We sell outdoor and household tools and want to add a claw hammer multitool: a small claw hammer that carries other hand tools in its handle and comes with a belt pouch. It is for campers, drivers and householders who want one tool to hand for small repairs.

1. Drive nails with a round face at least 16 mm across, and survive peak blows of 10 kN.
2. Draw nails up to 2.5 mm thick. A 200 N pull at the grip must put at least 800 N on a nail seated in the claw, without bending it.
3. Provide a knife with at least 50 mm of edge, a wood saw with at least 50 mm of teeth, a can opener and a light flat screwdriver.
4. Drive 25 mm bits to ISO 1173 C6.3 with 3 N·m.
5. Provide pliers that open at least 8 mm at the tips and cut 1.5 mm² copper wire with 60 N of finger force.
6. Turn M5 and M6 nuts to ISO 4032.
7. A tool in use must hold against 100 N at the knife point in the closing direction. A bare thumb must free it with no more than 25 N, and the palm must not free it by accident.
8. Stored tools must stay put while the user hammers, yet come out singly for a fingernail with no more than 15 N.
9. Closed size: no more than 185 mm long, 85 mm across the head and 23 mm thick at the handle.
10. Mass with pouch: no more than 500 g.
11. The pouch must hold the closed tool on a webbing belt 50 mm wide and 2 mm thick.
12. It will see rain, sweat and a damp pouch, with a drop of oil now and then. The finish is to be dark; small fasteners may stay bright.
13. We need 100,000 a year. The maker is a pocket-tool shop. The volume pays for dedicated tooling, but assembly is by hand with simple bench fixtures.

## Design

**Blows, pulls and a 23 mm handle**

Three loads size the structure.

- Blow: 10 kN at the face. I estimate that about 4 kN reaches each fastener between head and handle.
- Nail: the hand works about 130 mm from the crown and a 2.5 mm nail sits about 25 mm from the fulcrum. 200 × 130 / 25 = 1,040 N.
- Knife: 100 N at 73 mm from the pivot is 7.3 N·m, to be held by a lock less than 10 mm from that pivot.

The 23 mm thickness is the hard limit, because five implements must lie side by side.

**Where the implements turn, lock and rest**

| Choice | Taken | Alternative, and why it loses |
|---|---|---|
| Pivot | at the butt | At the head end, the 20.5 mm poll stands in the swing plane of all five implements |
| Lock | one lever across all implements | Leaf locks turn at least three 0.2 mm dividers into 1.2 mm leaves: 20.9 + 3 = 23.9 mm with the same scales |
| Holding shut | one back spring per implement, two for the pliers | A shared spring, lifted 1.5 mm by one tang, lets go of the others |
| Frame | steel liners under light scales | Aluminium scales alone: 23 mm leaves them 5 mm each, and the 690 MPa that I estimate in a 1.2 mm liner at the lock pin becomes 690 × 1.2 / 5 = 166 MPa, above the yield of about 160 MPa |
| Bit socket | beyond the tips of opener and pliers | A full-length layer 8.4 mm thick adds 6.2 mm: 27.1 mm |

The stack is saw 1.8, bit holder 2.2, opener 1.8, pliers 4 and knife 1.8 mm. With six 0.2 mm shims and 0.1 mm of play, the liners stand 12.9 mm apart. Liners of 1.2 mm and scales of 2.7 mm bring the handle to 20.7 mm, or 20.9 mm over the screw heads.

**Getting the blow into the handle**

The head ends in a tang that fills the gap between the liners. Two 4.1 mm rivets, 28 mm apart, fill their holes. At 4 kN each carries 4,000 / (2 × 13.2) = 150 MPa in double shear, and the liners see 4,000 / (4.1 × 2.4) = 407 MPa of bearing. The screw barrel through the head has clearance, so it stays out of this path.

The claw slot tapers from 3.8 to 0.8 mm, with a hollow behind it for the nail head. A stepped hexagon through the head, 10.15 and 8.15 mm across flats, takes the two nuts. On a wide flat face, poll and handle would hold a plain 10 mm head more than 5 mm off the work. So a boss 15 mm across stands round each mouth of the hexagon, (20.9 − 10) / 2 = 5.45 mm high, level with the handle.

**One lever that locks five tangs**

All implements share one tang shape. At 180 degrees a 2.5 mm tooth drops 1.6 mm into its notch. The knife load puts 7,300 / 9.6 = 760 N on the tooth. Its flanks lean 5 degrees, so load draws it in.

The lever rocks on a 3 mm pin. Its thumb pad lies 1.2 mm below the liners' edges, ahead of the grip. The coil spring under the pad starts at 12.6 N and adds 3.3 N/mm. The tooth is clear after 1.9 mm at the pad, at 19 N before friction.

**Springs that hold each implement at both ends**

Each back spring is 3.2 × 1.7 mm wire. It is seated in the head, held down by a pin, and presses on the tang up to 48.6 mm further on. It gives about 40 N at rest and 64 N on the tang's round. Stress at the pin is at most 6 × 64 × 48.6 / (1.7 × 3.2²) = 1,070 MPa, which calls for hard spring wire. The tang's cam draws the implement shut; its corner holds it against the lock when open.

**Pliers that fold themselves**

The plier lever lies inward. As the pliers fold, its tail slides along the back springs and the jaws close to 2 degrees. Opened, a coil spring spreads them 30 degrees: 2 × 18 × sin 15° = 9.3 mm at the tips. With the finger 30 mm from the rivet and the wire at 5 mm, 60 N gives 360 N. Copper of 1.5 mm² needs about 1.5 × 200 = 300 N.

**Materials and processes at 100,000 a year**

| Pieces | Material | Process and what it asks |
|---|---|---|
| Head | 420 stainless | investment cast, drilled, hardened, ground; a side core forms the claw hollow |
| Lock lever | 420 stainless | investment cast, drilled, hardened; grinding stock on the tooth flanks |
| Knife, saw, opener | 420 stainless | blanked, hardened, ground; one thickness each |
| Bit holder, plier body and lever | 420 stainless | metal injection moulded, finished in their bores, hardened; a flat face to sinter on |
| Liners, dividers | hard 301 strip | pierced and blanked; liner pin holes reamed |
| Back springs | hard 301 flat wire | bent edgewise at 15 mm radius, tip chamfered |
| Barrels, screws, rivets | 304 stainless | cold headed; barrels tapped and ground, screw threads rolled |
| Scales | A380 aluminium | die-cast and painted; 3 degrees of draft |
| Lock and plier springs | 304 stainless | coiled, closed ends |
| Pouch back | woven nylon | die-cut, folds set warm |
| Pouch front, belt loop | woven nylon | shaped warm over a pad and hot-cut |

Bought parts are dowel pins, washers, magnet, black PH2 bit, binding and hook-and-loop tape. The other steel is blackened, shims and coil springs included, apart from the fasteners and pins.

**Building it by hand**

1. Rivet the pliers and fit their spring. Glue the magnet into the bit holder and add the bit.
2. Stand the head rivets in a fixture. Add the back liner, barrels, stop pin and head.
3. Stack implements, back springs and dividers. Pick the outer washers for 0.1 mm of play.
4. Add lock spring, lock lever and front liner, and set the rivets.
5. Drive the spring pin in behind a pointed drift, which bends the back springs down. Press the lever down and fit its pin.
6. Add the scales and screws, with threadlocker.
7. Sew the pouch flat, bind its edges and fold it last.

**Check against the brief**

1. Face: met, 20.5 mm across the poll and 19.5 mm inside its edge chamfer. 10 kN blow: to be tested, since the rivet load is an estimate. Annealed 304 yields in shear at about 0.58 × 205 = 120 MPa, less than the 150 MPa above, so the head rivets must be thicker or of drawn wire that yields above 150 / 0.58 = 260 MPa.
2. Nail force: met, 1,040 N, until the handle stands upright. Tipped further, the tool rocks on the poll, 68 mm from the nail, and gives only 200 × 130 / 68 = 380 N, so a long nail needs a fresh grip over a block. That misses the 800 N: the poll must be set back from the crown, and the crown's flat, which now ends 40 mm from the nail, must end within 200 × 130 / 800 = 32.5 mm of it, unless the buyer, still to be asked, accepts the block. No bending: to be tested; I estimate 250 MPa with the nail seated. Prising with the claw tips is the weak case: 900 N on both gives about 1,130 MPa, close to yield, and as much on one tip bends it, so the tips must be thickened or the instructions must forbid such prising.
3. Knife edge: met, about 57 mm. Saw: met, 56 mm. Opener and flat driver: provided. The driver's 1.8 × 4 mm shank yields at an estimated 2.5 N·m, so it suits light screws only.
4. Bits: the 6.45 mm socket fits. At 3 N·m the holder's narrowest arm, 6.4 × 2.2 mm, sees about 360 MPa in torsion. The arm is strong enough, as hardened 420 yields in shear at about 700 MPa; how firmly the stack holds its tang against that twist is to be tested.
5. Plier opening: met, 9.3 mm. Copper cutting: to be tested. Steel wire is beyond the cutter.
6. Nuts: met where the head can reach them, and on a wide flat face too. There the bosses lie on the work, and an M6 nut, 5.2 mm high, stands wholly inside its half of the hexagon, 5 + 5.45 = 10.45 mm deep.
7. Lock: to be tested; I estimate 690 MPa in the liner at the lock pin, against 1,200. Release: about 20 to 22 N with friction, to be tested. Accidental release: missed. The pad is sunk out of the palm's reach, but the lever's back lies nearly flush with the handle's edge, and a palm pressing only ahead of the lock pin would tend to lift the tooth. The handle's edges must rise above the lever's back from the pad to that pin; how far is to be found by gripping trials. The lever's butt end rises as the pad goes down, so the hand must ease its grip there.
8. Staying shut: missed for hard blows. The springs should hold the hardest case, the loaded bit holder, up to about 3 m/s; beyond that the gripping fingers must help. The handle needs a catch that blocks all five implements during hammering; its place, and the room and mass it takes, have to be worked out. Opening: an estimated 4 to 13 N, to be tested.
9. Size: met without the catch, 168 × 76 × 20.9 mm. The catch may add no more than 23 − 20.9 = 2.1 mm to the handle's thickness, to be checked once it is drawn.
10. Mass: met, 446 g with pouch, which leaves 54 g for the higher edges, the catch and any other change named here.
11. Belt: met in width, with 52 mm in the loop. The loop is 2 mm deep, which leaves a 2 mm belt no play, so threading it is to be tested. The 76 mm head stands slightly out of the 72 mm pouch, under the flap. The 20.9 mm handle fits the 21.5 mm deep pocket, which must grow if the catch adds more than 0.6 mm; how well the flap holds the tool in is to be tested.
12. Weather: to be tested. Nothing is sealed, and the tool-steel bit will rust first; if it seizes in its socket, a stainless one must replace it. Dark finish: met, since the bit, shims and coil springs, which would be bright if left plain, are black too. Apart from the small fasteners only the magnet stays bright, out of sight behind the bit.
13. Volume and bench assembly: the processes and order above suit them, but the rate isn't shown. 100,000 a year is about 400 each working day, so the bench steps must be timed and the benches counted. Worn implements cannot be replaced without drilling out the head rivets.

The model that follows still lacks the higher handle edges and the catch. Both must be in before release: without them a blade can reach the hand. It also lacks the stronger head rivets, and the poll, crown and claw tips are still as item 2 finds them. All of this must be settled before the tools for head, liners and scales are ordered.

design.py (build123d, millimetres) builds the pieces and their assembly, and ends with product, the parts list, where each made piece names the folder of its shop programs. Its other words: bodies: what moves as one, the first standing still; joins: how the copies of a body hold; joints: a tree, each at 0 in the pose drawn; after: joints that move first; holds_by: the pair that keeps a setting, or hand, or load; stops: copies that meet at the end of a range; springs: their two ends; order: each copy with the way it comes from, and how far; show: about six seconds of the product at work; beside: lies by the product; bends: pressed aside as the other moves; yearly: how many are made in a year; spec: the ratings, loads, sizes and flows of such a product.

FILE: design.py
"""Claw hammer multitool with five sprung, locking implements, and its belt pouch."""
from math import asin, copysign, degrees, radians, sqrt, tan

from build123d import *


def turn(point, angle, origin=(0, 0)):
    """Where a point lies when it is turned by the angle and laid off from the origin."""
    return tuple(Vector(origin) + Vector(point).rotate(Axis.Z, angle))[:2]


# Outlines are lists of (x, y); a third number is the radius of the arc that ends there, clockwise if positive.
# Frame: x from the crown to the butt, y toward the claw.
HEAD_SCREW, PIVOT = (53.5, -1), (157, 0)
STOCK, CAST_STOCK = 0.15, 0.3  # a side, for grinding

# The stack on the butt pivot, from the back liner up: a washer at each liner, and a divider between implements
SHIM_T, END_PLAY = 0.2, 0.1  # the washers are picked from 0.1 to 0.3 to give this play, and drawn alike
SHIM_D = 11  # the washers stay inside the tangs' flats, where no back spring can land on them
STRIP_T, HOLDER_T, PLIER_T = 1.8, 2.2, 4
LAYERS = STRIP_T, HOLDER_T, STRIP_T, PLIER_T, STRIP_T  # saw, bit holder, opener, pliers, knife
GAP = sum(LAYERS) + (len(LAYERS) + 1) * SHIM_T + END_PLAY
DIVIDER = [(104, 8.8), (104, 5.8), (137, 5.8), (144, -2), (154, -6.3), (163.6, 2.4, -7), (159, 8.8)]  # the stop pin keys it

# Back springs of flat wire: the tail is seated in the head, the middle passes under a pin, and the tip rides on a tang
WIRE_H, WIRE_W, WIRE_Y = 3.2, 1.7, 5.8  # high, wide, and the underside's place
WIRE_TIP, TIP_CHAMFER, WIRE_PIN_X = PIVOT[0] + 1.6, 0.4, 110
WIRE_R, WIRE_LEGS, WIRE_BENDS = 15, (16, 3), (3, 25)  # from the pin to the tail
PRELOAD = 3  # degrees at the pin; the tip presses with 40 N at rest, and 64 N on the tang's round

# Dowel pins slip through reamed holes in both liners, and are shut in by the scales
PIN_D, LOCK_PIN_D, PIN_L, PIN_FIT = 4, 3, 18, 0.03
STOP_PIN, LOCK_PIN, SPRING_PIN = (146.5, 2.6), (117, 12.3), (WIRE_PIN_X, WIRE_Y + WIRE_H + LOCK_PIN_D / 2)
PINS = [(STOP_PIN, PIN_D), (LOCK_PIN, LOCK_PIN_D), (SPRING_PIN, LOCK_PIN_D)]

# Lock: its pad is short, and sunk between the liners out of the palm's reach
LOCK_W, LOCK_BORE, PAD_TOP, PAD_UNDER = GAP - 0.4, LOCK_PIN_D + 0.05, 16.4, 13.6
TOE, TAIL_TOP, TAIL_UNDER, TANG_TOP = 53.5, 14.3, 11.9, 9  # the toe works between the head's lip and its tang
TOOTH_AT, TOOTH_W, TOOTH_H, HOOK = (4.5, 8.8), 2.5, 1.6, 5  # from the pivot; the flanks lean, so that load draws the tooth in
TOOTH = turn(TOOTH_AT, 0, PIVOT)
TOOTH_ROOT = TOOTH_H + 0.2  # the inner flank is ground up to here
LOCK = [(TOE, TAIL_TOP), (57, TAIL_TOP), (58, PAD_TOP), (70, PAD_TOP), (72, TAIL_TOP), (86, TAIL_TOP), (92, 16.8), (162.8, 13.1),
        *[turn(p, -HOOK, TOOTH) for p in ((TOOTH_W + CAST_STOCK, 3), (TOOTH_W + CAST_STOCK, 0.2), (-CAST_STOCK, 0), (-CAST_STOCK, 2.1))],
        (121.5, 12.3), (119.3, 10.7), (114.7, 10.7, 2.8), (112.5, 13.2), (92, 14.3), (86, TAIL_UNDER),
        (69.5, TAIL_UNDER), (68, PAD_UNDER), (60, PAD_UNDER), (58.5, TAIL_UNDER), (TOE, TAIL_UNDER)]
SPRING_X, SPRING_FLOOR, SPRING_POCKET = 64, 1.4, 5.5
LOCK_SPRING = dict(wire=0.7, outer=5, active_coils=8, free_length=16, fitted_length=PAD_UNDER - SPRING_FLOOR)
DRILL_POINT = tan(radians(90 - 118 / 2))
POCKET_TIP = SPRING_FLOOR - LOCK_SPRING["outer"] / 2 * DRILL_POINT  # the spring stands in the drill's cone
RELEASE = degrees(asin((TAIL_UNDER - TANG_TOP) / (LOCK_PIN[0] - TOE)))

# Head
HEAD_T, POLL_X, POLL_D, FACE_Y, POLL_Y, CROWN, HEAD_CORNER = 10, 10.3, 20.5, -34.5, -24.8, 0.4, 0.4
CLAW_R, CLAW_ROOT, CLAW_TIP = 41, (0, 15.3), (31.2, 41)
HEAD_TANG = [(56, 16.7), (56, TAIL_TOP), (TOE - 0.5, TAIL_TOP), (TOE - 0.5, TANG_TOP), (81, TANG_TOP), (87.5, 3.6), (87.5, 1),
             (83, -1), (71, -1), (60.5, -2.3), (56, -5.6), (56, -9.6)]
HEAD = [(0, -6.2), CLAW_ROOT, (*CLAW_TIP, CLAW_R), (31.5, 40), (16.6, 28.3, -25), (23, 16.7, -8), *HEAD_TANG, (51.5, -9.6),
        (23.7, -7.2, -44), (14.6, -19, -12), (17, POLL_Y, -8), (3.6, POLL_Y), (5.8, -19, -8), (0, -6.2, -16)]
FACE = [(0, FACE_Y - CROWN), (POLL_D / 2 - 0.5, FACE_Y, -120)]
HEX_AT, HEX_AF, SMALL_HEX_AF, HEX_CORNER = (12.4, -1.2), 10.15, 8.15, 0.5  # stepped half way, for ISO 4032 M6 and M5 nuts
LABEL_AT, LABEL, RECESS = (20.3, 10.7), (32.5, 7.6), 0.7
CLAW_POCKETS = [[(6.2, 19.8), (8.2, 23), (10.8, 22), (9, 18.4)], [(10, 26.4), (12.2, 29.3), (13.8, 28.3), (11.7, 25.4)],
                [(15.2, 31.9), (19, 35.4), (20, 34.4), (16.5, 30.6)]]
THROAT = [(17.5, 16.8), (13.8, 23.5, 5.5), (19, 31, 25), (26, 20), (24, 16.8)]
NAIL_SLOT = [(24, -0.4), (42, -2), (42, 2), (24, 0.4)]  # (y, z)
HOLLOW_FROM, HOLLOW_W, LIP_T, LIP_ANGLE = 25, 5.6, 0.6, 35  # room for a nail's head, behind thin gripping lips
CHISEL_AT, CHISEL_ANGLE = (31.2, 40.5), 30  # the cast tips are ground to a chisel edge
HEAD_RIVETS, HEAD_RIVET_D, HEAD_RIVET_HEAD = [(48.3, 7.2), (76.5, 4)], 4.1, (6.4, 0.8)  # as set, they fill their holes

LINER_T, SCALE_T, BEVEL, DRAFT, HANDLE_CORNER = 1.2, 2.7, 1.1, 3, 1.5
HANDLE = [(41, 16.7), (49, 16.7), (52.2, 10.4), (84.5, 10.4), (90.5, 17), (163, 13.2), (162.3, -14.2, 20), (152.7, -14.2),
          (125.6, -11, -18), (83.7, -10.4, -45), (52.7, -10.4), (41, 16.7, 33)]
GUARD = [(50.5, 17.6), (88.5, 17.6), (92, 16), (85, 9), (52, 9), (48.5, 14.5)]  # the liner's openwork strip, beside the pad
GUARD_AT, GUARD_PITCH, GUARD_WINDOW = (54.5, 16), 11, [(0, 0), (3.3, 0), (4.9, -3.6), (1.6, -3.6)]
GUARD_TRIANGLE, GUARD_END = [(5, 0), (9.3, 0), (10.9, -3.6)], [(5, 0), (10.5, 0), (6.6, -3.6)]  # pierced through
LINER_SLOT_AT, LINER_SLOT = (114, 2.5), (54, 8.5)  # saves weight
SCOOP_AT, SCOOP_ANGLE, SCOOP_L, SCOOP_R, SCOOP_DEPTH = (131.5, -5.8), -21, 51, 16, 1.6
GRIP_AT, GRIP_STEP, GRIP, GRIP_ANGLE = (135.3, 10.2), (6.4, -0.8), (6, 3), 60
DASH_AT, DASH_STEP, DASH, DASH_ANGLE = (45.5, 12), (1.3, -3.6), (4.4, 2), 5
THREAD, PITCH, SCREW_D, SCREW_H, SCREW_L = 4, 0.7, 8.6, 1.7, 6
SEAT_D, SEAT_DEPTH = 9.6, 1.6
BOSS_D, BOSS_TOP = 15, GAP / 2 + LINER_T + SCALE_T - SEAT_DEPTH + SCREW_H  # round the head's hexagon, level with the screws
TORX, TORX_DEPTH = (2.8, 2.05), 1.1  # ISO 10664 T10
BORE, SPIGOT_D, SPIGOT_FIT, BARREL_FLAT = 7, 6, 0.08, 2.65  # the flat keys the barrel in the liners
BARREL_D, BARREL_L, TAPPED = BORE - 0.04, 16.5, 7.2  # the screws tighten the liners on its shoulders
ENTRY_D, ENTRY_DEPTH = 4.2, 1  # clears the screw's thread run-out

# Implements, drawn open about their pivot. All share one tang: shoulder, lock notch, lug, a corner by which the back spring
# holds it against the shoulder, the round, a cam by which the spring draws it shut, and the kick that meets the stop pin.
TANG_R, TANG_FLAT, CAM_R, CAM_END, LOCK_PLAY = 7.3, 5.6, 3.5, 224, 0.12
KICK, LUG_X, SHOULDER = PIN_D / 2 - STOP_PIN[1], WIRE_TIP - PIVOT[0] + 0.5, 3.2
NOTCH = [turn(p, -HOOK, TOOTH_AT) for p in ((TOOTH_W, SHOULDER), (TOOTH_W, -0.3), (-LOCK_PLAY, -0.4), (-LOCK_PLAY, TOOTH_H))]
TANG = [*NOTCH, (LUG_X, NOTCH[-1][1]), (LUG_X, TANG_FLAT - 0.3), (0.6, TANG_FLAT), (-sqrt(TANG_R**2 - WIRE_Y**2), WIRE_Y),
        (*turn((TANG_R, 0), CAM_END), -TANG_R), (-0.85, -TANG_FLAT, -CAM_R), (4.5, -TANG_FLAT), (7.8, KICK), (13, KICK)]
CORNER, NAIL_NICK, KNIFE_NICK, SAW_NICK = 0.3, (8, 2.2), (23.5, 8.6), (50, 7.1)
# A bevel is (edge, height of the edge, angle); a negative angle is on the underside.
KNIFE_EDGE, SWEDGE = [(17, -4.5), (46, -4.5), (73, 2.7, -54)], [(73, 3), (31, 12.2)]  # edge and point
KNIFE = [(14.5, KNIFE_EDGE[0][1]), *KNIFE_EDGE[1:], (25, 13.3), (10.5, 11.6, 40)]
KNIFE_BEVELS = [*[(KNIFE_EDGE, STRIP_T / 2 + side * 0.2, side * 6) for side in (1, -1)], (SWEDGE, 1, 20)]
KNIFE_HONES = [(KNIFE_EDGE, STRIP_T / 2 - side * 0.1, side * 18) for side in (1, -1)]  # they cross, and leave no land
SAW_FROM, SAW_TEETH, SAW_PITCH, SAW_DEPTH, SAW_RISE = (17, -3.6), 16, 3.5, 2.2, 6
SAW_TOOTH, SAW_CLEARANCE, SAW_BEVEL = (0.2, -0.7), 15, 50  # the blank's tip, which is ground away to a sharp point
SAW_BACK = [(74, 7.6), (50, 10.6, -120)]  # lower than the thicker backs that carry the grip
SAW_H, SAW_RELIEF, SAW_TAPER = 17, 0.25, 1  # each face is ground back from the teeth, so that the blade runs free in its cut
RIM_HOOK, OPENER_EDGE, DRIVER_TIP = (45.5, -1.8), [(52, -3.2), (58, 6.3)], [(64, 6.3), (64, 10.3)]  # the point leads
OPENER = [(19, 2.5), (35, 2.5), (39.5, -4.8), (44, -4.8), RIM_HOOK, (42.8, -1.8), (49.3, 2.4, 3.9), *OPENER_EDGE, *DRIVER_TIP,
          (57, 10.6), (53, 14.2), (45.5, 14.6), (45.5, 12.4), (49, 12.4), (49, 10.2), (30, 10.2)]  # the tab is undercut for a nail
OPENER_BEVELS = [(OPENER_EDGE, 0, 35), (DRIVER_TIP, 0.8, 10)]
SOCKET_Y, SOCKET_FROM, SOCKET_TO, SOCKET_D = 6.5, 71.5, 84.5, 9.6
SOCKET_T = HOLDER_T + STRIP_T + PLIER_T + 2 * SHIM_T
SOCKET_AF, BIT_AF, BIT_L, BIT_SEAT = 6.45, 6.35, 25, 75  # ISO 1173 C6.3
SOCKET = Plane((BIT_SEAT, SOCKET_Y, SOCKET_T / 2), x_dir=(0, 1, 0), z_dir=(1, 0, 0))
MAGNET_D, MAGNET_T, MAGNET_SEAT = 5, 2, 2.2  # the bit sets the magnet flush in its bed of glue, and thrusts on steel
HOLDER = [(20, 5), (45, 3), (SOCKET_FROM + 2, 3), (SOCKET_FROM + 2, 9.4), (61.5, 9.4), (61.5, 11.6), (65, 11.6), (65, 13.4), (54, 14.2),
          (38, 13.3, 12), (30, 13.5), (19.5, 16), (16.5, 16), (8.5, 14.3)]  # its nail hook is undercut

# Pliers, drawn shut about their rivet. The lever lies inward: folded, the back springs hold it all but shut.
JOINT, HUB_R, JAW_OPEN, JAW_FOLDED, LAP = (52.5, 4), 3.9, 30, 2, PLIER_T / 2
RELIEF_R, LEVER_INSET, LAP_PLAY = 6.3, 0.1, 0.03  # the lever clears the body and its neighbours
JAW_STOP = turn((8, 0), 90 - JAW_OPEN / 2)
GRIP_FROM, GRIP_TO, JAW_L = 8.3, 14, 18
CUTTER, CUTTER_ANGLE = [(HUB_R, 0), (5.9, -0.35)], 60  # the edges shear past each other in the lap, and hook the wire in
JAW = [(0, 0), *CUTTER, (RELIEF_R - 0.1, 0), (GRIP_FROM, 0), (9, 1.2), (10, 0.7), (11.1, 1.7), (12.2, 0.7), (13.2, 1.2), (GRIP_TO, 0),
       (JAW_L, 0), (JAW_L, 1.5)]
BODY_HEEL, LEVER_HEEL = (*JAW_STOP, -60), (1, 5, -30)
BODY_JAW = Pos(*JOINT, PLIER_T) * Rot(X=180)
COIL_X, BODY_SEAT, LEVER_SEAT = -9, 2.7, -4.3
PLIER_ARM = [(15, 6.5), (26, 9), (33, JOINT[1] + BODY_SEAT), (46.5, JOINT[1] + BODY_SEAT), (49, JOINT[1]), JOINT, (52.5, 8.3), (50, 10.4),
             (33.5, 10.5), (33.5, 12.6), (37, 12.6), (37, 14.5), (20, 15.3), (9, 15.3)]  # its back ends in an undercut nail hook
LEVER_KNEE, LEVER_TAIL = (-24, -9), [(-38, -3.8), (-38, -1)]  # the tail turns in, to meet the back springs at a slant
PLIER_LEVER = [(0, 0), (-JAW_STOP[0], -JAW_STOP[1]), LEVER_KNEE, *LEVER_TAIL, (LEVER_KNEE[0], -5.6), (-12, LEVER_SEAT),
               (-6.6, LEVER_SEAT), (-5.5, 0)]  # folded, it rests on them with its knee
PLIER_SPRING = dict(wire=0.4, outer=3.2, active_coils=10, free_length=12.6,
                    fitted_length=round(BODY_SEAT - turn((COIL_X, LEVER_SEAT), JAW_FOLDED)[1], 2))
RIVET_TAIL, RIVET_BORE, RIVET_FIT, RIVET_SINK = 3, 4, 0.06, 0.6  # countersunk at both ends
RIVET_TOP = PLIER_T - LEVER_INSET

# Pouch, drawn from its top fold, with the underside of its back at z = 0, and as full as with the tool in it
POUCH_AT, POUCH_L, POUCH_W = (-1, 85.5), 174, 72
BACK_T, CLOTH_T, FLAP_L, FLAP_R = 1.5, 1, 77, 27
TAPE_W, TAPE_T = 7, 0.6
POCKET_W, POCKET_H = POUCH_W - 2 * (TAPE_W + CLOTH_T + 0.3), 21.5
POCKET_SLOPE, POCKET_R, FOOT_R = 72, 12, 5  # no creases
MOUTH = 40  # the pocket takes the handle; the head lies across its mouth, under the flap
TUCK_W, TUCK_H = 36, 12  # the back is folded up over the foot, and sewn to it with this lap
TUCK = [(TUCK_W / 2, 0), (TUCK_W / 2 - 3, TUCK_H - 4), (TUCK_W / 2 - 9, TUCK_H)]
TUCK += [(-y, z) for y, z in TUCK[::-1]]
PATCH_X, PATCH_L, PATCH_W, PATCH_T = 56, 25, 20, 1.2
FLAP_Z = BACK_T + POCKET_H + CLOTH_T + 2 * PATCH_T
FOLD_R, FOLD_X = (FLAP_Z - BACK_T) / 2, (FLAP_Z + BACK_T) / 2
LOOP_X, LOOP_L, LOOP_W, LOOP_GAP = 72, 84, 38, 2  # for a 50 mm belt
LOOP = [(side * (LOOP_L / 2 - x), z) for side in (1, -1) for x, z in ((0, 0), (10, 0), (16, -LOOP_GAP))[::side]]


def arc(a, b, r):
    chord = Vector(b) - Vector(a)
    rise = copysign(abs(r) - sqrt(max(r**2 - chord.dot(chord) / 4, 0)), r)
    return Edge.make_three_point_arc(a, Vector(a) + chord / 2 + chord.normalized().rotate(Axis.Z, 90) * rise, b)


def path(points):
    return Wire([arc(a[:2], b[:2], b[2]) if len(b) > 2 else Edge.make_line(a[:2], b) for a, b in zip(points, points[1:])])


def outline(points, corner=0):
    """The face inside an outline, with its corners rounded."""
    wire = path(points if points[0] == points[-1][:2] else [*points, points[0]])
    edges = wire.order_edges()
    corners = [b @ 0 for a, b in zip(edges, edges[1:] + edges[:1]) if (a % 1).get_angle(b % 0) > 10]
    face = Face(wire)
    face = face if face.normal_at().Z > 0 else -face
    return face.fillet_2d(corner, [face.vertices().sort_by_distance(c)[0] for c in corners]) if corner else face


def bevel(edge, z, angle, rise):
    """What the wheel takes off left of an edge: all above a slope from z, or below it if the angle is negative."""
    line, run, up = path(edge), rise / tan(radians(abs(angle))), rise if angle > 0 else -rise
    across = Plane(line @ 0, x_dir=(line % 0).rotate(Axis.Z, 90), z_dir=line % 0)
    return Solid.sweep(across * outline([(-0.5, z), (0, z), (run, z + up), (-0.5, z + up)]), line)


def hexagon(af, corner=0):
    with BuildSketch() as nut:
        RegularPolygon(af / 2, 6, major_radius=False)
        if corner:
            fillet(nut.vertices(), corner)
    return nut.face()


def rod(d, length, bore=0):
    with BuildPart() as piece:
        with BuildSketch():
            Circle(d / 2)
            if bore:
                Circle(bore / 2, mode=Mode.SUBTRACT)
        extrude(amount=length)
    return piece.part


def spring_line():
    """The centre line of a back spring, from its tip to its tail."""
    with BuildLine() as line:
        leg = Line((WIRE_TIP, WIRE_Y + WIRE_H / 2), (WIRE_PIN_X, WIRE_Y + WIRE_H / 2))
        for angle, length in zip(WIRE_BENDS, WIRE_LEGS):
            bend = JernArc(leg @ 1, leg % 1, WIRE_R, angle)
            leg = Line(bend @ 1, bend @ 1 + (bend % 1) * length)
    return line.wire()


def make_back_spring():
    line = spring_line()
    with BuildPart() as spring:
        with BuildSketch(Plane.YZ.shift_origin((0, WIRE_Y + WIRE_H / 2, 0)).offset(WIRE_TIP)):
            Rectangle(WIRE_H, WIRE_W)
        sweep(path=line)
        chamfer(spring.edges().sort_by_distance((WIRE_TIP, WIRE_Y, 0))[0], TIP_CHAMFER)
    return spring.part


def liner_face():
    with BuildSketch() as face:
        add([outline(HANDLE, HANDLE_CORNER), outline(GUARD, 0.6)])
    return face.face()


def head_face():
    """The head's outline, with the sloping seat of the back springs at the end of its tang."""
    with BuildSketch() as face:
        add(outline(HEAD, HEAD_CORNER))
        with Locations(Location(spring_line() @ 1, sum(WIRE_BENDS)) * Pos(Y=-WIRE_H / 2)):
            Rectangle(10, 10, align=Align.MIN, mode=Mode.SUBTRACT)
    return face.face()


def tang():
    """The part of the head that lies between the liners, and is as thick as their gap."""
    return head_face() & liner_face()


def nail_room():
    """The tapered slot between the prongs, and the hollow behind their lips."""
    floor, half = CLAW_R - LIP_T, HOLLOW_W / 2
    edge = floor - half * tan(radians(LIP_ANGLE))
    centre = arc(CLAW_ROOT, CLAW_TIP, CLAW_R).arc_center
    with BuildPart() as room:
        with BuildSketch(Plane(centre, x_dir=(1, 0, 0), z_dir=(0, -1, 0))) as section:
            add(outline([(0, -half), (edge, -half), (floor, 0), (edge, half), (0, half)]))
            fillet(section.vertices().group_by(Axis.X)[1], 0.6)
        revolve(axis=Axis(centre, (0, 0, 1)))
        split(bisect_by=Plane.ZX.offset(HOLLOW_FROM))
        extrude(Plane.YZ * outline(NAIL_SLOT), HEAD_SCREW[0])
    return room.part

def cast_head():
    half, poll_r = HEAD_T / 2, POLL_D / 2
    with BuildPart() as head:
        extrude(head_face(), half, both=True)
        extrude(tang(), GAP / 2, both=True)  # the step to the tang lies under the scales
        add(nail_room(), mode=Mode.SUBTRACT)
        with BuildSketch():  # poll with a crowned face
            with Locations((POLL_X, 0)):
                add(outline([*FACE, (poll_r, FACE_Y + 0.5), (poll_r, POLL_Y - 0.4), (poll_r - 1, POLL_Y + 0.4), (4, POLL_Y + 3), (0, POLL_Y + 3)]))
        revolve(axis=Axis((POLL_X, 0, 0), (0, 1, 0)))
        with BuildSketch() as sunk:
            with Locations(LABEL_AT):
                SlotOverall(*LABEL)
            add([outline(p, 0.4) for p in [*CLAW_POCKETS, THROAT]])
        for side in (1, -1):
            extrude(Pos(Z=side * half) * sunk.sketch, RECESS, dir=(0, 0, -side), mode=Mode.SUBTRACT)
        boss = rod(BOSS_D, 2 * BOSS_TOP)  # it lets the hexagon reach a nut on a wide flat face
        add(Pos(*HEX_AT, -BOSS_TOP) * boss.chamfer(0.5, None, boss.edges().filter_by(GeomType.CIRCLE)))
        for af, side in ((HEX_AF, 1), (SMALL_HEX_AF, -1)):
            extrude(Pos(HEX_AT) * hexagon(af, HEX_CORNER), BOSS_TOP, dir=(0, 0, side), mode=Mode.SUBTRACT)
            chamfer(head.edges(Select.LAST).filter_by(Plane.XY).group_by(Axis.Z)[-1 if side > 0 else 0], 0.3)
    return head.part

def make_head():
    with BuildPart() as head:
        add(cast_head())
        with Locations(Location(CHISEL_AT, CHISEL_ANGLE)):
            Box(8, 2, GAP, align=(Align.CENTER, Align.MAX, Align.CENTER), mode=Mode.SUBTRACT)
        with Locations(HEAD_SCREW):
            Hole(BORE / 2 + 0.1)
        with Locations(*HEAD_RIVETS):
            Hole(HEAD_RIVET_D / 2)
        r = SPRING_POCKET / 2
        revolve(Pos(SPRING_X) * outline([(0, POCKET_TIP), (r, POCKET_TIP + r * DRILL_POINT), (r, TAIL_UNDER), (0, TAIL_UNDER)]),
                Axis((SPRING_X, 0, 0), (0, 1, 0)), mode=Mode.SUBTRACT)
    return head.part


def head_rivet_profile(d, tail):
    half, (head_d, head_h) = GAP / 2 + LINER_T, HEAD_RIVET_HEAD
    return [(0, -half - head_h), (head_d / 2, -half - head_h), (head_d / 2, -half), (d / 2, -half), (d / 2, half), *tail]


def make_head_rivet():
    half, (head_d, head_h) = GAP / 2 + LINER_T, HEAD_RIVET_HEAD
    with BuildPart() as rivet:
        revolve(Plane.XZ * outline(head_rivet_profile(HEAD_RIVET_D, [(head_d / 2, half), (head_d / 2, half + head_h), (0, half + head_h)])))
    return rivet.part


def keyhole():
    """The liner's hole for a barrel's spigot."""
    with BuildSketch() as hole:
        Circle((SPIGOT_D + SPIGOT_FIT) / 2)
        split(bisect_by=Plane.ZX.offset(-BARREL_FLAT - SPIGOT_FIT / 2))
    return hole.face()


def openwork():
    """The guard's slanted windows, and the triangles between them."""
    places = [Pos(GUARD_AT[0] + i * GUARD_PITCH, GUARD_AT[1]) for i in range(3)]
    return ([at * outline(GUARD_WINDOW, 0.5) for at in places],
            [at * outline(shape, 0.5) for at, shape in zip(places, (GUARD_TRIANGLE, GUARD_TRIANGLE, GUARD_END))])


def slot(at, size):
    with BuildSketch() as hole, Locations(at):
        SlotOverall(*size)
    return hole.face()


def make_liner():
    windows, triangles = openwork()
    with BuildPart() as liner:
        with BuildSketch():
            add(liner_face())
            add([*windows, *triangles, slot(LINER_SLOT_AT, LINER_SLOT)], mode=Mode.SUBTRACT)
            with Locations(HEAD_SCREW, PIVOT):
                add(keyhole(), mode=Mode.SUBTRACT)
            with Locations(*HEAD_RIVETS):
                Circle(HEAD_RIVET_D / 2, mode=Mode.SUBTRACT)
            for at, d in PINS:
                with Locations(at):
                    Circle((d + PIN_FIT) / 2, mode=Mode.SUBTRACT)
        extrude(amount=LINER_T)
    return liner.part


DIVIDER_HOLES = [(PIVOT, BORE + 0.1), (STOP_PIN, PIN_D + 0.2)]
POCKETS = [*[(at, d + 0.6, (PIN_L + 0.6 - GAP) / 2 - LINER_T) for at, d in PINS],
           *[(at, HEAD_RIVET_HEAD[0] + 0.6, HEAD_RIVET_HEAD[1] + 0.2) for at in HEAD_RIVETS]]  # for pin ends and rivet heads


def make_divider():
    with BuildPart() as divider:
        with BuildSketch():
            add(outline(DIVIDER, 1))
            for at, d in DIVIDER_HOLES:
                with Locations(at):
                    Circle(d / 2, mode=Mode.SUBTRACT)
        extrude(amount=SHIM_T)
    return divider.part


def make_front_scale():
    with BuildPart() as scoop:
        Sphere(1, rotation=(0, -90, 0))
        scale(by=(SCOOP_L, SCOOP_R, SCOOP_R))
    with BuildPart() as plate:
        extrude(outline(HANDLE, HANDLE_CORNER), SCALE_T)
        draft(plate.faces() - plate.faces().filter_by(Plane.XY), Plane.XY, DRAFT)
        chamfer(plate.faces().sort_by(Axis.Z)[-1].edges(), BEVEL)
        with Locations(Location((*SCOOP_AT, SCALE_T - SCOOP_DEPTH + SCOOP_R), SCOOP_ANGLE)):
            add(scoop.part, mode=Mode.SUBTRACT)
        with BuildSketch(Plane.XY.offset(SCALE_T)):
            with Locations([Vector(GRIP_AT) + Vector(GRIP_STEP) * i for i in range(3)]):
                SlotOverall(*GRIP, rotation=GRIP_ANGLE)
            with Locations([Vector(DASH_AT) + Vector(DASH_STEP) * i for i in range(2)]):
                SlotOverall(*DASH, rotation=DASH_ANGLE)
        extrude(amount=-RECESS, taper=30, mode=Mode.SUBTRACT)
        with Locations((*HEAD_SCREW, SCALE_T), (*PIVOT, SCALE_T)):
            CounterBoreHole(SPIGOT_D / 2 + 0.15, SEAT_D / 2, SEAT_DEPTH)
        for at, d, depth in POCKETS:
            with Locations(at):
                Cylinder(d / 2, 2 * depth, mode=Mode.SUBTRACT)
    return plate.part


def make_back_scale():
    return make_front_scale().mirror(Plane.XY)


def torx():
    """Six round lobes with round flutes between them."""
    with BuildSketch() as socket:
        Circle(TORX[0] / 2)
        with PolarLocations(TORX[1] / 2 + 0.5, 6):
            Circle(0.5, mode=Mode.SUBTRACT)
        fillet(socket.vertices(), 0.2)
    return socket.face()


def screw_profile(shank):
    return [(0, -SCREW_L), (shank / 2 - 0.4, -SCREW_L), (shank / 2, 0.4 - SCREW_L), (shank / 2, 0), (SCREW_D / 2, 0),
            (SCREW_D / 2, 1), (2, SCREW_H, -6), (0, SCREW_H)]


def make_screw():
    with BuildPart() as screw:
        revolve(Plane.XZ * outline(screw_profile(THREAD)))
        extrude(Pos(Z=SCREW_H) * torx(), TORX_DEPTH, dir=(0, 0, -1), mode=Mode.SUBTRACT)
    return screw.part


def make_barrel():
    with BuildPart() as barrel:
        Cylinder(SPIGOT_D / 2, BARREL_L)
        chamfer(barrel.edges().filter_by(GeomType.CIRCLE), 0.2)
        Cylinder(BARREL_D / 2, GAP)
        split(bisect_by=Plane.ZX.offset(-BARREL_FLAT))
        Hole((THREAD - PITCH) / 2)
        with Locations((0, 0, BARREL_L / 2), (0, 0, -BARREL_L / 2)):
            Hole(THREAD / 2, TAPPED)
            Hole(ENTRY_D / 2, ENTRY_DEPTH)
    return barrel.part


def peg(at, angle, spring):
    """A spigot that keeps the end of a coil spring in place; it points along y, turned by the angle."""
    r = spring["outer"] / 2 - spring["wire"] - 0.15
    return Pos(at) * Rot(Z=angle) * Solid.make_cone(r, r - 0.2, 1.8, Plane.ZX.offset(-0.2))


def cast_lock_lever():
    """The hump near the toe is the thumb pad; the tooth at the other end locks an open implement."""
    with BuildPart() as lever:
        extrude(outline(LOCK, CORNER), LOCK_W / 2, both=True)
        add(peg((SPRING_X, PAD_UNDER), 180, LOCK_SPRING))
    return lever.part


def make_lock_lever():
    with BuildPart() as lever:
        add(cast_lock_lever())
        with Locations(LOCK_PIN):
            Hole(LOCK_BORE / 2)
        with Locations(Location(TOOTH, -HOOK)):  # the tooth is ground to width
            Box(1, 2 * TOOTH_ROOT, GAP, align=(Align.MAX, Align.CENTER, Align.CENTER), mode=Mode.SUBTRACT)
            with Locations((TOOTH_W, 0)):
                Box(1, 10, GAP, align=(Align.MIN, Align.CENTER, Align.CENTER), mode=Mode.SUBTRACT)
    return lever.part


def implement(points, thickness, bevels=(), holes=()):
    """A flat implement on the common tang, pierced for the barrel."""
    with BuildPart() as blade:
        with BuildSketch():
            add(outline(TANG + points, CORNER))
            Circle(BORE / 2, mode=Mode.SUBTRACT)
            for hole in holes:
                add(hole, mode=Mode.SUBTRACT)
        extrude(amount=thickness)
        for edge, z, angle in bevels:
            add(bevel(edge, z, angle, (thickness - z if angle > 0 else z) + 0.1), mode=Mode.SUBTRACT)
    return blade.part


def make_knife():
    return implement(KNIFE, STRIP_T, KNIFE_BEVELS + KNIFE_HONES, [slot(KNIFE_NICK, NAIL_NICK)])


def on_saw(teeth, along=0, depth=0):
    """The point so many teeth and millimetres along the saw, and so deep in from the points."""
    return turn((teeth * SAW_PITCH + along, depth), SAW_RISE, SAW_FROM)


SAW = [p for i in range(SAW_TEETH) for p in (on_saw(i, 0, SAW_DEPTH), on_saw(i, *SAW_TOOTH))] + [on_saw(SAW_TEETH, 0, SAW_DEPTH)] + SAW_BACK
SAW_BEVELS = [([on_saw(i, *turn((x, 0), SAW_CLEARANCE)) for x in (-0.1, 2.6)], *((STRIP_T, -SAW_BEVEL) if i % 2 else (0, SAW_BEVEL)))
              for i in range(SAW_TEETH)]
SAW_SPINE = [on_saw(SAW_TEETH + 1, 0, SAW_H), on_saw(0, 0, SAW_H)]
SAW_TAPERS = [(SAW_SPINE, STRIP_T - SAW_RELIEF, SAW_TAPER), (SAW_SPINE, SAW_RELIEF, -SAW_TAPER)]


def make_saw():
    """The teeth cut on the pull; their tops are ground from alternate faces, right through, to sharp points."""
    return implement(SAW, STRIP_T, SAW_BEVELS + SAW_TAPERS, [slot(SAW_NICK, NAIL_NICK)])


def make_can_opener():
    return implement(OPENER, STRIP_T, OPENER_BEVELS)


def solid_bit_holder():
    """The socket lies beyond the tips of the opener and the pliers, between saw and knife."""
    with BuildPart() as holder:
        add(implement(HOLDER, HOLDER_T))
        with BuildSketch(SOCKET.offset(SOCKET_FROM - BIT_SEAT)):
            RectangleRounded(SOCKET_D, SOCKET_T, 3.5)
        extrude(amount=SOCKET_TO - SOCKET_FROM)
        fillet(holder.edges().sort_by_distance((SOCKET_FROM, SOCKET_Y, HOLDER_T))[0], 1)
    return holder.part


def magnet_pocket():
    return SOCKET * Pos(Z=-MAGNET_SEAT) * rod(MAGNET_D + 0.3, 2 * MAGNET_SEAT)


def make_bit_holder():
    with BuildPart() as holder:
        add(solid_bit_holder())
        extrude(SOCKET * hexagon(SOCKET_AF, HEX_CORNER), BIT_L, mode=Mode.SUBTRACT)
        add(magnet_pocket(), mode=Mode.SUBTRACT)
    return holder.part


def make_bit():
    with BuildPart() as bit:
        extrude(hexagon(BIT_AF, 0.6), 13)
        revolve(Plane.XZ * outline([(0, 13), (3, 13), (3, BIT_L - 4.5), (0.8, BIT_L), (0, BIT_L)]))
        for i in range(4):  # flutes of the PH2 cross
            flute = Rot(Z=90 * i) * Pos(0.45, 0.45, BIT_L) * Rot(10, -10, 0)
            add(flute * Solid.make_box(5, 5, 12, Plane.XY.offset(-11)), mode=Mode.SUBTRACT)
    return bit.part


def jaw(heel, inset=0):
    """A jaw with flat tip, toothed grip and wire cutter, on its hub."""
    with BuildPart() as half:
        with BuildSketch(Plane.XY.offset(inset)):
            add(outline([*JAW, heel]))
            Circle(HUB_R)
        extrude(amount=PLIER_T - 2 * inset)
        add(bevel(CUTTER, LAP, CUTTER_ANGLE, LAP), mode=Mode.SUBTRACT)
    return half.part


def make_plier_body():
    with BuildPart() as body:
        add([implement(PLIER_ARM, PLIER_T), BODY_JAW * jaw(BODY_HEEL)])
        with Locations(JOINT):
            add(peg((COIL_X, BODY_SEAT, LAP), 180, PLIER_SPRING))
        with Locations((*JOINT, PLIER_T)):
            Hole(RELIEF_R, LAP)
        with Locations(Pos(JOINT) * Rot(X=180)):
            CounterSinkHole(RIVET_TAIL / 2, RIVET_TAIL / 2 + RIVET_SINK, counter_sink_angle=90)
    return body.part


def make_plier_lever():
    with BuildPart() as lever:
        extrude(Pos(Z=LEVER_INSET) * outline(PLIER_LEVER, 0.5), PLIER_T - 2 * LEVER_INSET)
        add([jaw(LEVER_HEEL, LEVER_INSET), peg((COIL_X, LEVER_SEAT, LAP), 0, PLIER_SPRING)])
        Hole(RELIEF_R, LAP + LAP_PLAY)
        with Locations((0, 0, RIVET_TOP)):
            CounterSinkHole(RIVET_BORE / 2, RIVET_BORE / 2 + RIVET_SINK, counter_sink_angle=90)
    return lever.part


def rivet_profile(tail, d=RIVET_TAIL):
    """A shoulder rivet: the lever turns on the shoulder and its cone, the tail is set in the body."""
    r = (RIVET_BORE - RIVET_FIT) / 2
    return [*tail, (d / 2, LAP), (r, LAP), (r, RIVET_TOP - RIVET_SINK), (r + RIVET_SINK, RIVET_TOP), (0, RIVET_TOP)]


def make_rivet():
    with BuildPart() as rivet:
        revolve(Plane.XZ * outline(rivet_profile([(0, 0), (RIVET_TAIL / 2 + RIVET_SINK, 0), (RIVET_TAIL / 2, RIVET_SINK)])))
    return rivet.part


def make_pin(d=PIN_D):
    pin = rod(d, PIN_L)
    return pin.chamfer(d / 6, None, pin.edges().filter_by(GeomType.CIRCLE))


def make_lock_pin():
    return make_pin(LOCK_PIN_D)


def make_spring_pin():
    return make_pin(LOCK_PIN_D)


def make_washer():
    return rod(SHIM_D, SHIM_T, BORE)


def make_magnet():
    return rod(MAGNET_D, MAGNET_T)


def make_lock_spring(spring=LOCK_SPRING):
    return rod(spring["outer"], spring["fitted_length"], spring["outer"] - 2 * spring["wire"])


def make_plier_spring():
    return make_lock_spring(PLIER_SPRING)


def panel(width, grow=0, length=POUCH_L):
    """Back, fold and flap of this width, grown by a thickness on both faces."""
    with BuildPart() as cloth:
        with BuildSketch(Plane.XZ), Locations((POUCH_L, BACK_T + FOLD_R)):
            for wall, mode in ((BACK_T + grow, Mode.ADD), (-grow, Mode.SUBTRACT)):
                SlotOverall(2 * (POUCH_L - BACK_T + wall), 2 * (FOLD_R + wall), mode=mode)
        extrude(amount=width / 2, both=True)
        split(bisect_by=Plane.YZ.offset(length), keep=Keep.BOTTOM)
        inset = (POUCH_W - width) / 2
        with BuildSketch(Plane.XY.offset(BACK_T + FOLD_R)):
            with Locations((FOLD_X, 0)):
                Rectangle(POUCH_L, width, align=(Align.MIN, Align.CENTER))
            RectangleRounded(2 * (FLAP_L - inset), width, FLAP_R - inset, mode=Mode.SUBTRACT)
        extrude(amount=FLAP_Z, mode=Mode.SUBTRACT)
    return cloth.part


def make_pouch_back():
    fold = POUCH_L - BACK_T
    with BuildPart() as back:
        add(panel(POUCH_W, length=fold))
        revolve(Plane.YZ.offset(fold) * outline([(-TUCK_W / 2, 0), (TUCK_W / 2, 0), (TUCK_W / 2, BACK_T), (-TUCK_W / 2, BACK_T)]),
                Axis((fold, 0, 2 * BACK_T), (0, -1, 0)), 90)
        extrude(Plane.YZ.offset(POUCH_L) * Pos(0, 2 * BACK_T) * outline(TUCK), BACK_T)
    return back.part

def belly(grow):
    """The room in the pocket, grown by a thickness."""
    with BuildPart() as room:
        with BuildSketch(Plane.YZ) as section:
            with Locations((0, BACK_T)):
                Trapezoid(POCKET_W + 2 * grow, POCKET_H + grow, POCKET_SLOPE, align=(Align.CENTER, Align.MIN))
            fillet(section.vertices().group_by(Axis.Y)[-1], POCKET_R + grow)
        extrude(amount=POUCH_L - CLOTH_T + grow)
        fillet(room.faces().sort_by(Axis.X)[-1].edges().sort_by(Axis.Z)[1:], FOOT_R + grow)
    return room.part


def make_pouch_front():
    with BuildPart() as front:
        with Locations((0, 0, BACK_T)):
            Box(POUCH_L, POUCH_W, CLOTH_T, align=(Align.MIN, Align.CENTER, Align.MIN))
        add(belly(CLOTH_T))
        add(belly(0), mode=Mode.SUBTRACT)
        split(bisect_by=Plane.YZ.offset(MOUTH))
    return front.part


def make_binding():
    """One tape runs up a side, over the fold, round the flap and down the other side."""
    corner = (Align.MIN, Align.CENTER, Align.MIN)
    with BuildPart() as tape:
        add(panel(POUCH_W + 2 * TAPE_T, TAPE_T))
        fillet([e for e in tape.edges().filter_by(Axis.Z, reverse=True)
                if e.center().X < POUCH_L and (abs(e.center().Y) > 1 or e.center().X > FLAP_L)], 1)
        with BuildSketch(Plane.YZ.offset(MOUTH)), Locations((0, (BACK_T + CLOTH_T) / 2)):
            RectangleRounded(POUCH_W + 2 * TAPE_T, BACK_T + CLOTH_T + 2 * TAPE_T, 1)
        extrude(amount=POUCH_L - MOUTH)
        add([panel(POUCH_W - 2 * TAPE_W, 3), panel(POUCH_W)], mode=Mode.SUBTRACT)
        with Locations((MOUTH, 0, BACK_T)):
            Box(POUCH_L, POUCH_W, CLOTH_T, align=corner, mode=Mode.SUBTRACT)
    return tape.part


def make_belt_loop():
    with BuildPart() as loop:
        extrude(Plane.XZ * outline(LOOP + [(x, z - CLOTH_T) for x, z in LOOP[::-1]]), LOOP_W / 2, both=True)
    return loop.part

def make_loop_patch():
    with BuildPart() as patch:
        Box(PATCH_L, PATCH_W, PATCH_T)
    return patch.part


def make_hook_patch():
    return make_loop_patch()


# Where things lie: the tool on its back scale, the pouch on its belt loop
MID = GAP / 2 + LINER_T + SCALE_T
LOW, HIGH = MID - GAP / 2, MID + GAP / 2
SHIM_Z = [LOW + END_PLAY / 2 + sum(LAYERS[:i]) + i * SHIM_T for i in range(len(LAYERS) + 1)]
AT_SAW, AT_HOLDER, AT_OPENER, AT_PLIERS, AT_KNIFE = [Location((*PIVOT, z + SHIM_T), 180) for z in SHIM_Z[:-1]]
AT_JOINT, AT_SOCKET = AT_PLIERS * Pos(JOINT), AT_HOLDER * SOCKET.location
AT_LEVER = AT_JOINT * Rot(Z=JAW_FOLDED)
AT_POUCH = Pos(*POUCH_AT, LOOP_GAP + CLOTH_T)
SEAT_Z = MID - SEAT_DEPTH
# Each tang has a back spring of its own, and the pliers' has two
SPRUNG = [(copy, z + SHIM_T + t * (i + 0.5) / count) for copy, count, z, t in
          zip(("Saw-1", "Bit holder-1", "Can opener-1", "Plier body-1", "Knife-1"), (1, 1, 1, 2, 1), SHIM_Z, LAYERS) for i in range(count)]

if __name__ == "__main__":
    liner, barrel, screw, shim, divider = make_liner(), make_barrel(), make_screw(), make_washer(), make_divider()
    head_rivet, back_spring = make_head_rivet(), make_back_spring()
    assembly = Compound(children=[
        Pos(Z=MID) * make_head(),  # Head-1
        *[Pos(Z=z) * liner for z in (LOW - LINER_T, HIGH)],  # Liner
        *[Pos(*at, MID) * head_rivet for at in HEAD_RIVETS],  # Head rivet
        Pos(Z=LOW - LINER_T) * make_back_scale(),  # Back scale-1
        Pos(Z=HIGH + LINER_T) * make_front_scale(),  # Front scale-1
        *[Pos(*at, MID) * barrel for at in (HEAD_SCREW, PIVOT)],  # Barrel
        *[Pos(*at, MID) * Rot(X=flip) * Pos(Z=SEAT_Z) * screw for flip in (180, 0) for at in (HEAD_SCREW, PIVOT)],  # Screw
        Pos(*STOP_PIN, MID - PIN_L / 2) * make_pin(),  # Pin-1
        Pos(*LOCK_PIN, MID - PIN_L / 2) * make_lock_pin(),  # Lock pin-1
        Pos(*SPRING_PIN, MID - PIN_L / 2) * make_spring_pin(),  # Spring pin-1
        *[Pos(*PIVOT, z) * shim for z in (SHIM_Z[0], SHIM_Z[-1])],  # Washer
        *[Pos(Z=z) * divider for z in SHIM_Z[1:-1]],  # Divider
        *[Pos(Z=z) * back_spring for _, z in SPRUNG],  # Back spring
        Pos(Z=MID) * make_lock_lever(),  # Lock lever-1
        Pos(SPRING_X, SPRING_FLOOR, MID) * Rot(X=-90) * make_lock_spring(),  # Lock spring-1
        AT_SAW * make_saw(),  # Saw-1
        AT_HOLDER * make_bit_holder(),  # Bit holder-1
        AT_SOCKET * Pos(Z=-MAGNET_T) * make_magnet(),  # Magnet-1
        AT_SOCKET * make_bit(),  # Bit-1
        AT_OPENER * make_can_opener(),  # Can opener-1
        AT_PLIERS * make_plier_body(),  # Plier body-1
        AT_LEVER * make_plier_lever(),  # Plier lever-1
        AT_JOINT * make_rivet(),  # Rivet-1
        AT_JOINT * Pos(COIL_X, BODY_SEAT, LAP) * Rot(X=90) * make_plier_spring(),  # Plier spring-1
        AT_KNIFE * make_knife(),  # Knife-1
        AT_POUCH * make_pouch_back(),  # Pouch back-1
        AT_POUCH * make_pouch_front(),  # Pouch front-1
        AT_POUCH * make_binding(),  # Binding-1
        AT_POUCH * Pos(LOOP_X, 0) * make_belt_loop(),  # Belt loop-1
        AT_POUCH * Pos(PATCH_X, 0, FLAP_Z - 1.5 * PATCH_T) * make_hook_patch(),  # Hook patch-1
        AT_POUCH * Pos(PATCH_X, 0, FLAP_Z - PATCH_T / 2) * make_loop_patch(),  # Loop patch-1
    ])


def made(folder, material="stainless steel 420", finish="blackened steel", **more):
    return {"folder": folder, "material": material, "finish": finish, **more}


def dowel(d):
    return {"bought": f"hardened dowel pin ISO 8734 {d} x {PIN_L}, C1", "material": "stainless steel 420"}


def m4(male, start, end):
    return {"male": male, "d": THREAD, "pitch": PITCH, "from": [0, 0, start], "to": [0, 0, end]}


def put(*copies, way=(0, 0, 1), travel=30):
    return {"put": list(copies), "from": way, "travel": travel}


IMPLEMENTS = {"saw": "Saw-1", "driver": "Bit holder-1", "opener": "Can opener-1", "pliers": "Plier body-1", "knife": "Knife-1"}
BACK_SPRINGS = {f"Back spring-{i + 1}": copy for i, (copy, _) in enumerate(SPRUNG)}
SPRING_OF = {copy: spring for spring, copy in BACK_SPRINGS.items()}
SHUT, OPEN = -JAW_FOLDED, JAW_OPEN - JAW_FOLDED
POUCH = ["Pouch back-1", "Pouch front-1", "Binding-1", "Belt loop-1", "Hook patch-1", "Loop patch-1"]
NYLON = {"material": "fabric", "finish": "black fabric"}  # woven nylon
product = {
    "name": "Claw hammer multitool with belt pouch",
    "yearly": 100000,
    "pieces": {
        "Head": made("head"),
        "Liner": made("liner", "stainless spring steel 301"),
        "Head rivet": made("head_rivet", "stainless steel 304", "stainless steel", set=True),
        "Front scale": made("front_scale", "aluminium A380", "black paint"),
        "Back scale": made("back_scale", "aluminium A380", "black paint"),
        "Barrel": made("barrel", "stainless steel 304", "stainless steel",
                       threads=[m4(False, s * (BARREL_L / 2 - ENTRY_DEPTH), s * (BARREL_L / 2 - TAPPED)) for s in (1, -1)]),
        "Screw": made("screw", "stainless steel 304", "stainless steel", threads=[m4(True, -PITCH, -SCREW_L)]),
        "Pin": dowel(PIN_D),
        "Lock pin": dowel(LOCK_PIN_D),
        "Spring pin": dowel(LOCK_PIN_D),
        "Washer": {"bought": f"shim washer {BORE} x {SHIM_D} x {SHIM_T}", "material": "stainless steel 304", "finish": "blackened steel"},
        "Divider": made("divider", "stainless spring steel 301"),
        "Back spring": made("back_spring", "stainless spring steel 301", flexible=True),
        "Lock lever": made("lock_lever"),
        "Lock spring": made("lock_spring", "stainless steel 304"),
        "Saw": made("saw"),
        "Bit holder": made("bit_holder"),
        "Magnet": {"bought": f"MAGNET {MAGNET_D}x{MAGNET_T}"},
        "Bit": {"bought": "screwdriver bit PH2 x 25, ISO 1173 C6.3, black", "material": "tool steel O1", "finish": "blackened steel", "grams": 5},
        "Can opener": made("can_opener"),
        "Plier body": made("plier_body"),
        "Plier lever": made("plier_lever"),
        "Rivet": made("rivet", "stainless steel 304", "stainless steel", set=True),
        "Plier spring": made("plier_spring", "stainless steel 304"),
        "Knife": made("knife"),
        "Pouch back": made("pouch_back", **NYLON),
        "Pouch front": made("pouch_front", **NYLON),
        "Belt loop": made("belt_loop", **NYLON),
        "Binding": {"bought": "nylon binding tape 18 mm", **NYLON},
        "Hook patch": {"bought": "sew-on hook tape 20 mm", **NYLON},
        "Loop patch": {"bought": "sew-on loop tape 20 mm", **NYLON},
    },
    "bodies": {"frame": ["Head-1"], "lock": ["Lock lever-1"], "saw": ["Saw-1"], "driver": ["Bit holder-1", "Magnet-1", "Bit-1"],
               "opener": ["Can opener-1"], "pliers": ["Plier body-1", "Rivet-1"], "jaw": ["Plier lever-1"], "knife": ["Knife-1"]},
    "joins": [*[[f"Screw-{i + 1}", f"Barrel-{i % 2 + 1}", "glue"] for i in range(4)],  # medium threadlocker, which a key undoes
              *[[f"Head rivet-{i + 1}", "Liner-2", "stake"] for i in range(2)],
              ["Magnet-1", "Bit holder-1", "glue"], ["Bit-1", "Magnet-1", "magnet"], ["Rivet-1", "Plier body-1", "stake"],
              # The seams of the binding also pass through the pouch front
              *[[p, "Pouch back-1", "sew"] for p in ("Pouch front-1", "Binding-1", "Belt loop-1", "Loop patch-1")],
              ["Hook patch-1", "Pouch front-1", "sew"]],
    "joints": [
        {"name": "release", "type": "hinge", "on": "frame", "moves": "lock", "at": [*LOCK_PIN, MID], "axis": [0, 0, 1], "range": [0, RELEASE]},
        # Only closing needs the pad: in the last degrees of opening, an implement lifts the tooth with its lug
        *[{"name": name, "type": "hinge", "on": "frame", "moves": name, "at": [*PIVOT, MID], "axis": [0, 0, 1], "range": [0, 180],
           "after": {"release": RELEASE}, "holds_by": [SPRING_OF[copy], copy]} for name, copy in IMPLEMENTS.items()],
        {"name": "squeeze", "type": "hinge", "on": "pliers", "moves": "jaw", "at": AT_JOINT.position, "axis": [0, 0, 1], "range": [SHUT, OPEN],
         "after": {"pliers": 180}},
    ],
    "bends": [list(pair) for pair in BACK_SPRINGS.items()],
    "stops": [
        *[{"joint": "release", "at": at, "between": ["Lock lever-1", "Head-1"]} for at in (0, RELEASE)],
        *[{"joint": name, "at": at, "between": [copy, stop]} for name, copy in IMPLEMENTS.items() for at, stop in ((0, "Pin-1"), (180, "Lock lever-1"))],
        *[{"joint": "squeeze", "at": at, "between": ["Plier lever-1", "Plier body-1"]} for at in (SHUT, OPEN)],
    ],
    "springs": [
        {"copy": "Lock spring-1", "from": ["frame", [SPRING_X, SPRING_FLOOR, MID]], "to": ["lock", [SPRING_X, PAD_UNDER, MID]]},
        {"copy": "Plier spring-1", "from": ["pliers", (AT_JOINT * Pos(COIL_X, BODY_SEAT, LAP)).position],
         "to": ["jaw", (AT_LEVER * Pos(COIL_X, LEVER_SEAT, LAP)).position]},
    ],
    "order": [
        # Both coil springs are squeezed by hand to get them over their pegs
        {"group": "pliers", "steps": [put("Plier body-1"), put("Plier lever-1"), put("Rivet-1"), put("Plier spring-1")]},
        {"group": "driver", "steps": [put("Bit holder-1"), put("Magnet-1", way=(-1, 0, 0)), put("Bit-1", way=(-1, 0, 0))]},
        put("Head rivet-1", "Head rivet-2"), put("Liner-1"), put("Barrel-1", "Barrel-2", "Pin-1"), put("Head-1"),
        *[put(copy) for copy in ("Washer-1", "Saw-1", "Back spring-1", "Divider-1", "@driver", "Back spring-2", "Divider-2", "Can opener-1",
                                 "Back spring-3", "Divider-3", "@pliers", "Back spring-4", "Back spring-5", "Divider-4", "Knife-1",
                                 "Back spring-6", "Washer-2")],
        put("Lock spring-1", way=(0, 1, 0)), put("Lock lever-1"), put("Liner-2"),
        put("Spring pin-1"),  # once the rivets are set; it follows a pointed drift, which bends the back springs down
        put("Lock pin-1"),  # only now is there room to press the lever down to its holes
        put("Back scale-1", way=(0, 0, -1)), put("Screw-1", "Screw-2", way=(0, 0, -1)), put("Front scale-1"), put("Screw-3", "Screw-4"),
        # The pouch is sewn flat and folded last, and its binding is folded over the edge as it is sewn
        {"group": "pocket", "steps": [put("Pouch front-1"), put("Hook patch-1")]},
        {"group": "pouch", "steps": [put("Pouch back-1"), put("Belt loop-1", way=(0, 0, -1)), put("Loop patch-1", way=(0, 1, 0), travel=80),
                                     put("@pocket", way=(0, 1, 0), travel=80), put("Binding-1", way=(1, 0, 0), travel=180)]},
        put("@pouch"),
    ],
    "show": [
        {"move": {"knife": 150, "saw": 120, "opener": 85, "driver": 50}, "seconds": 1.3},
        {"move": {"knife": 0, "saw": 0, "opener": 0, "driver": 0}, "seconds": 0.9},
        {"move": {"pliers": 150, "release": RELEASE}, "seconds": 0.7},
        {"move": {"pliers": 180, "squeeze": OPEN}, "seconds": 0.4},
        {"move": {"release": 0}, "seconds": 0.2},
        {"move": {"squeeze": SHUT}, "seconds": 0.5},
        {"move": {"squeeze": OPEN}, "seconds": 0.4},
        {"move": {"squeeze": 0, "release": RELEASE}, "seconds": 0.5},
        {"move": {"pliers": 0}, "seconds": 0.8},
        {"move": {"release": 0}, "seconds": 0.2},
    ],
    "beside": POUCH,
    "spec": {
        "grams": 446,  # with the pouch
        "loads": [{"on": "Head-1", "newtons": 900, "way": [-1, 0, 0], "at": [18, 33, MID]},
                  {"on": "Bit holder-1", "newtons": 200, "way": [0, 1, 0], "at": (AT_HOLDER * Pos(55, 14.1, HOLDER_T / 2)).position},  # the grip, closed
                  {"joint": "knife", "newtons": 100}, {"joint": "opener", "newton_metres": 5},
                  {"joint": "squeeze", "newtons": 60}, {"joint": "release", "newtons": 40}],
    },
}
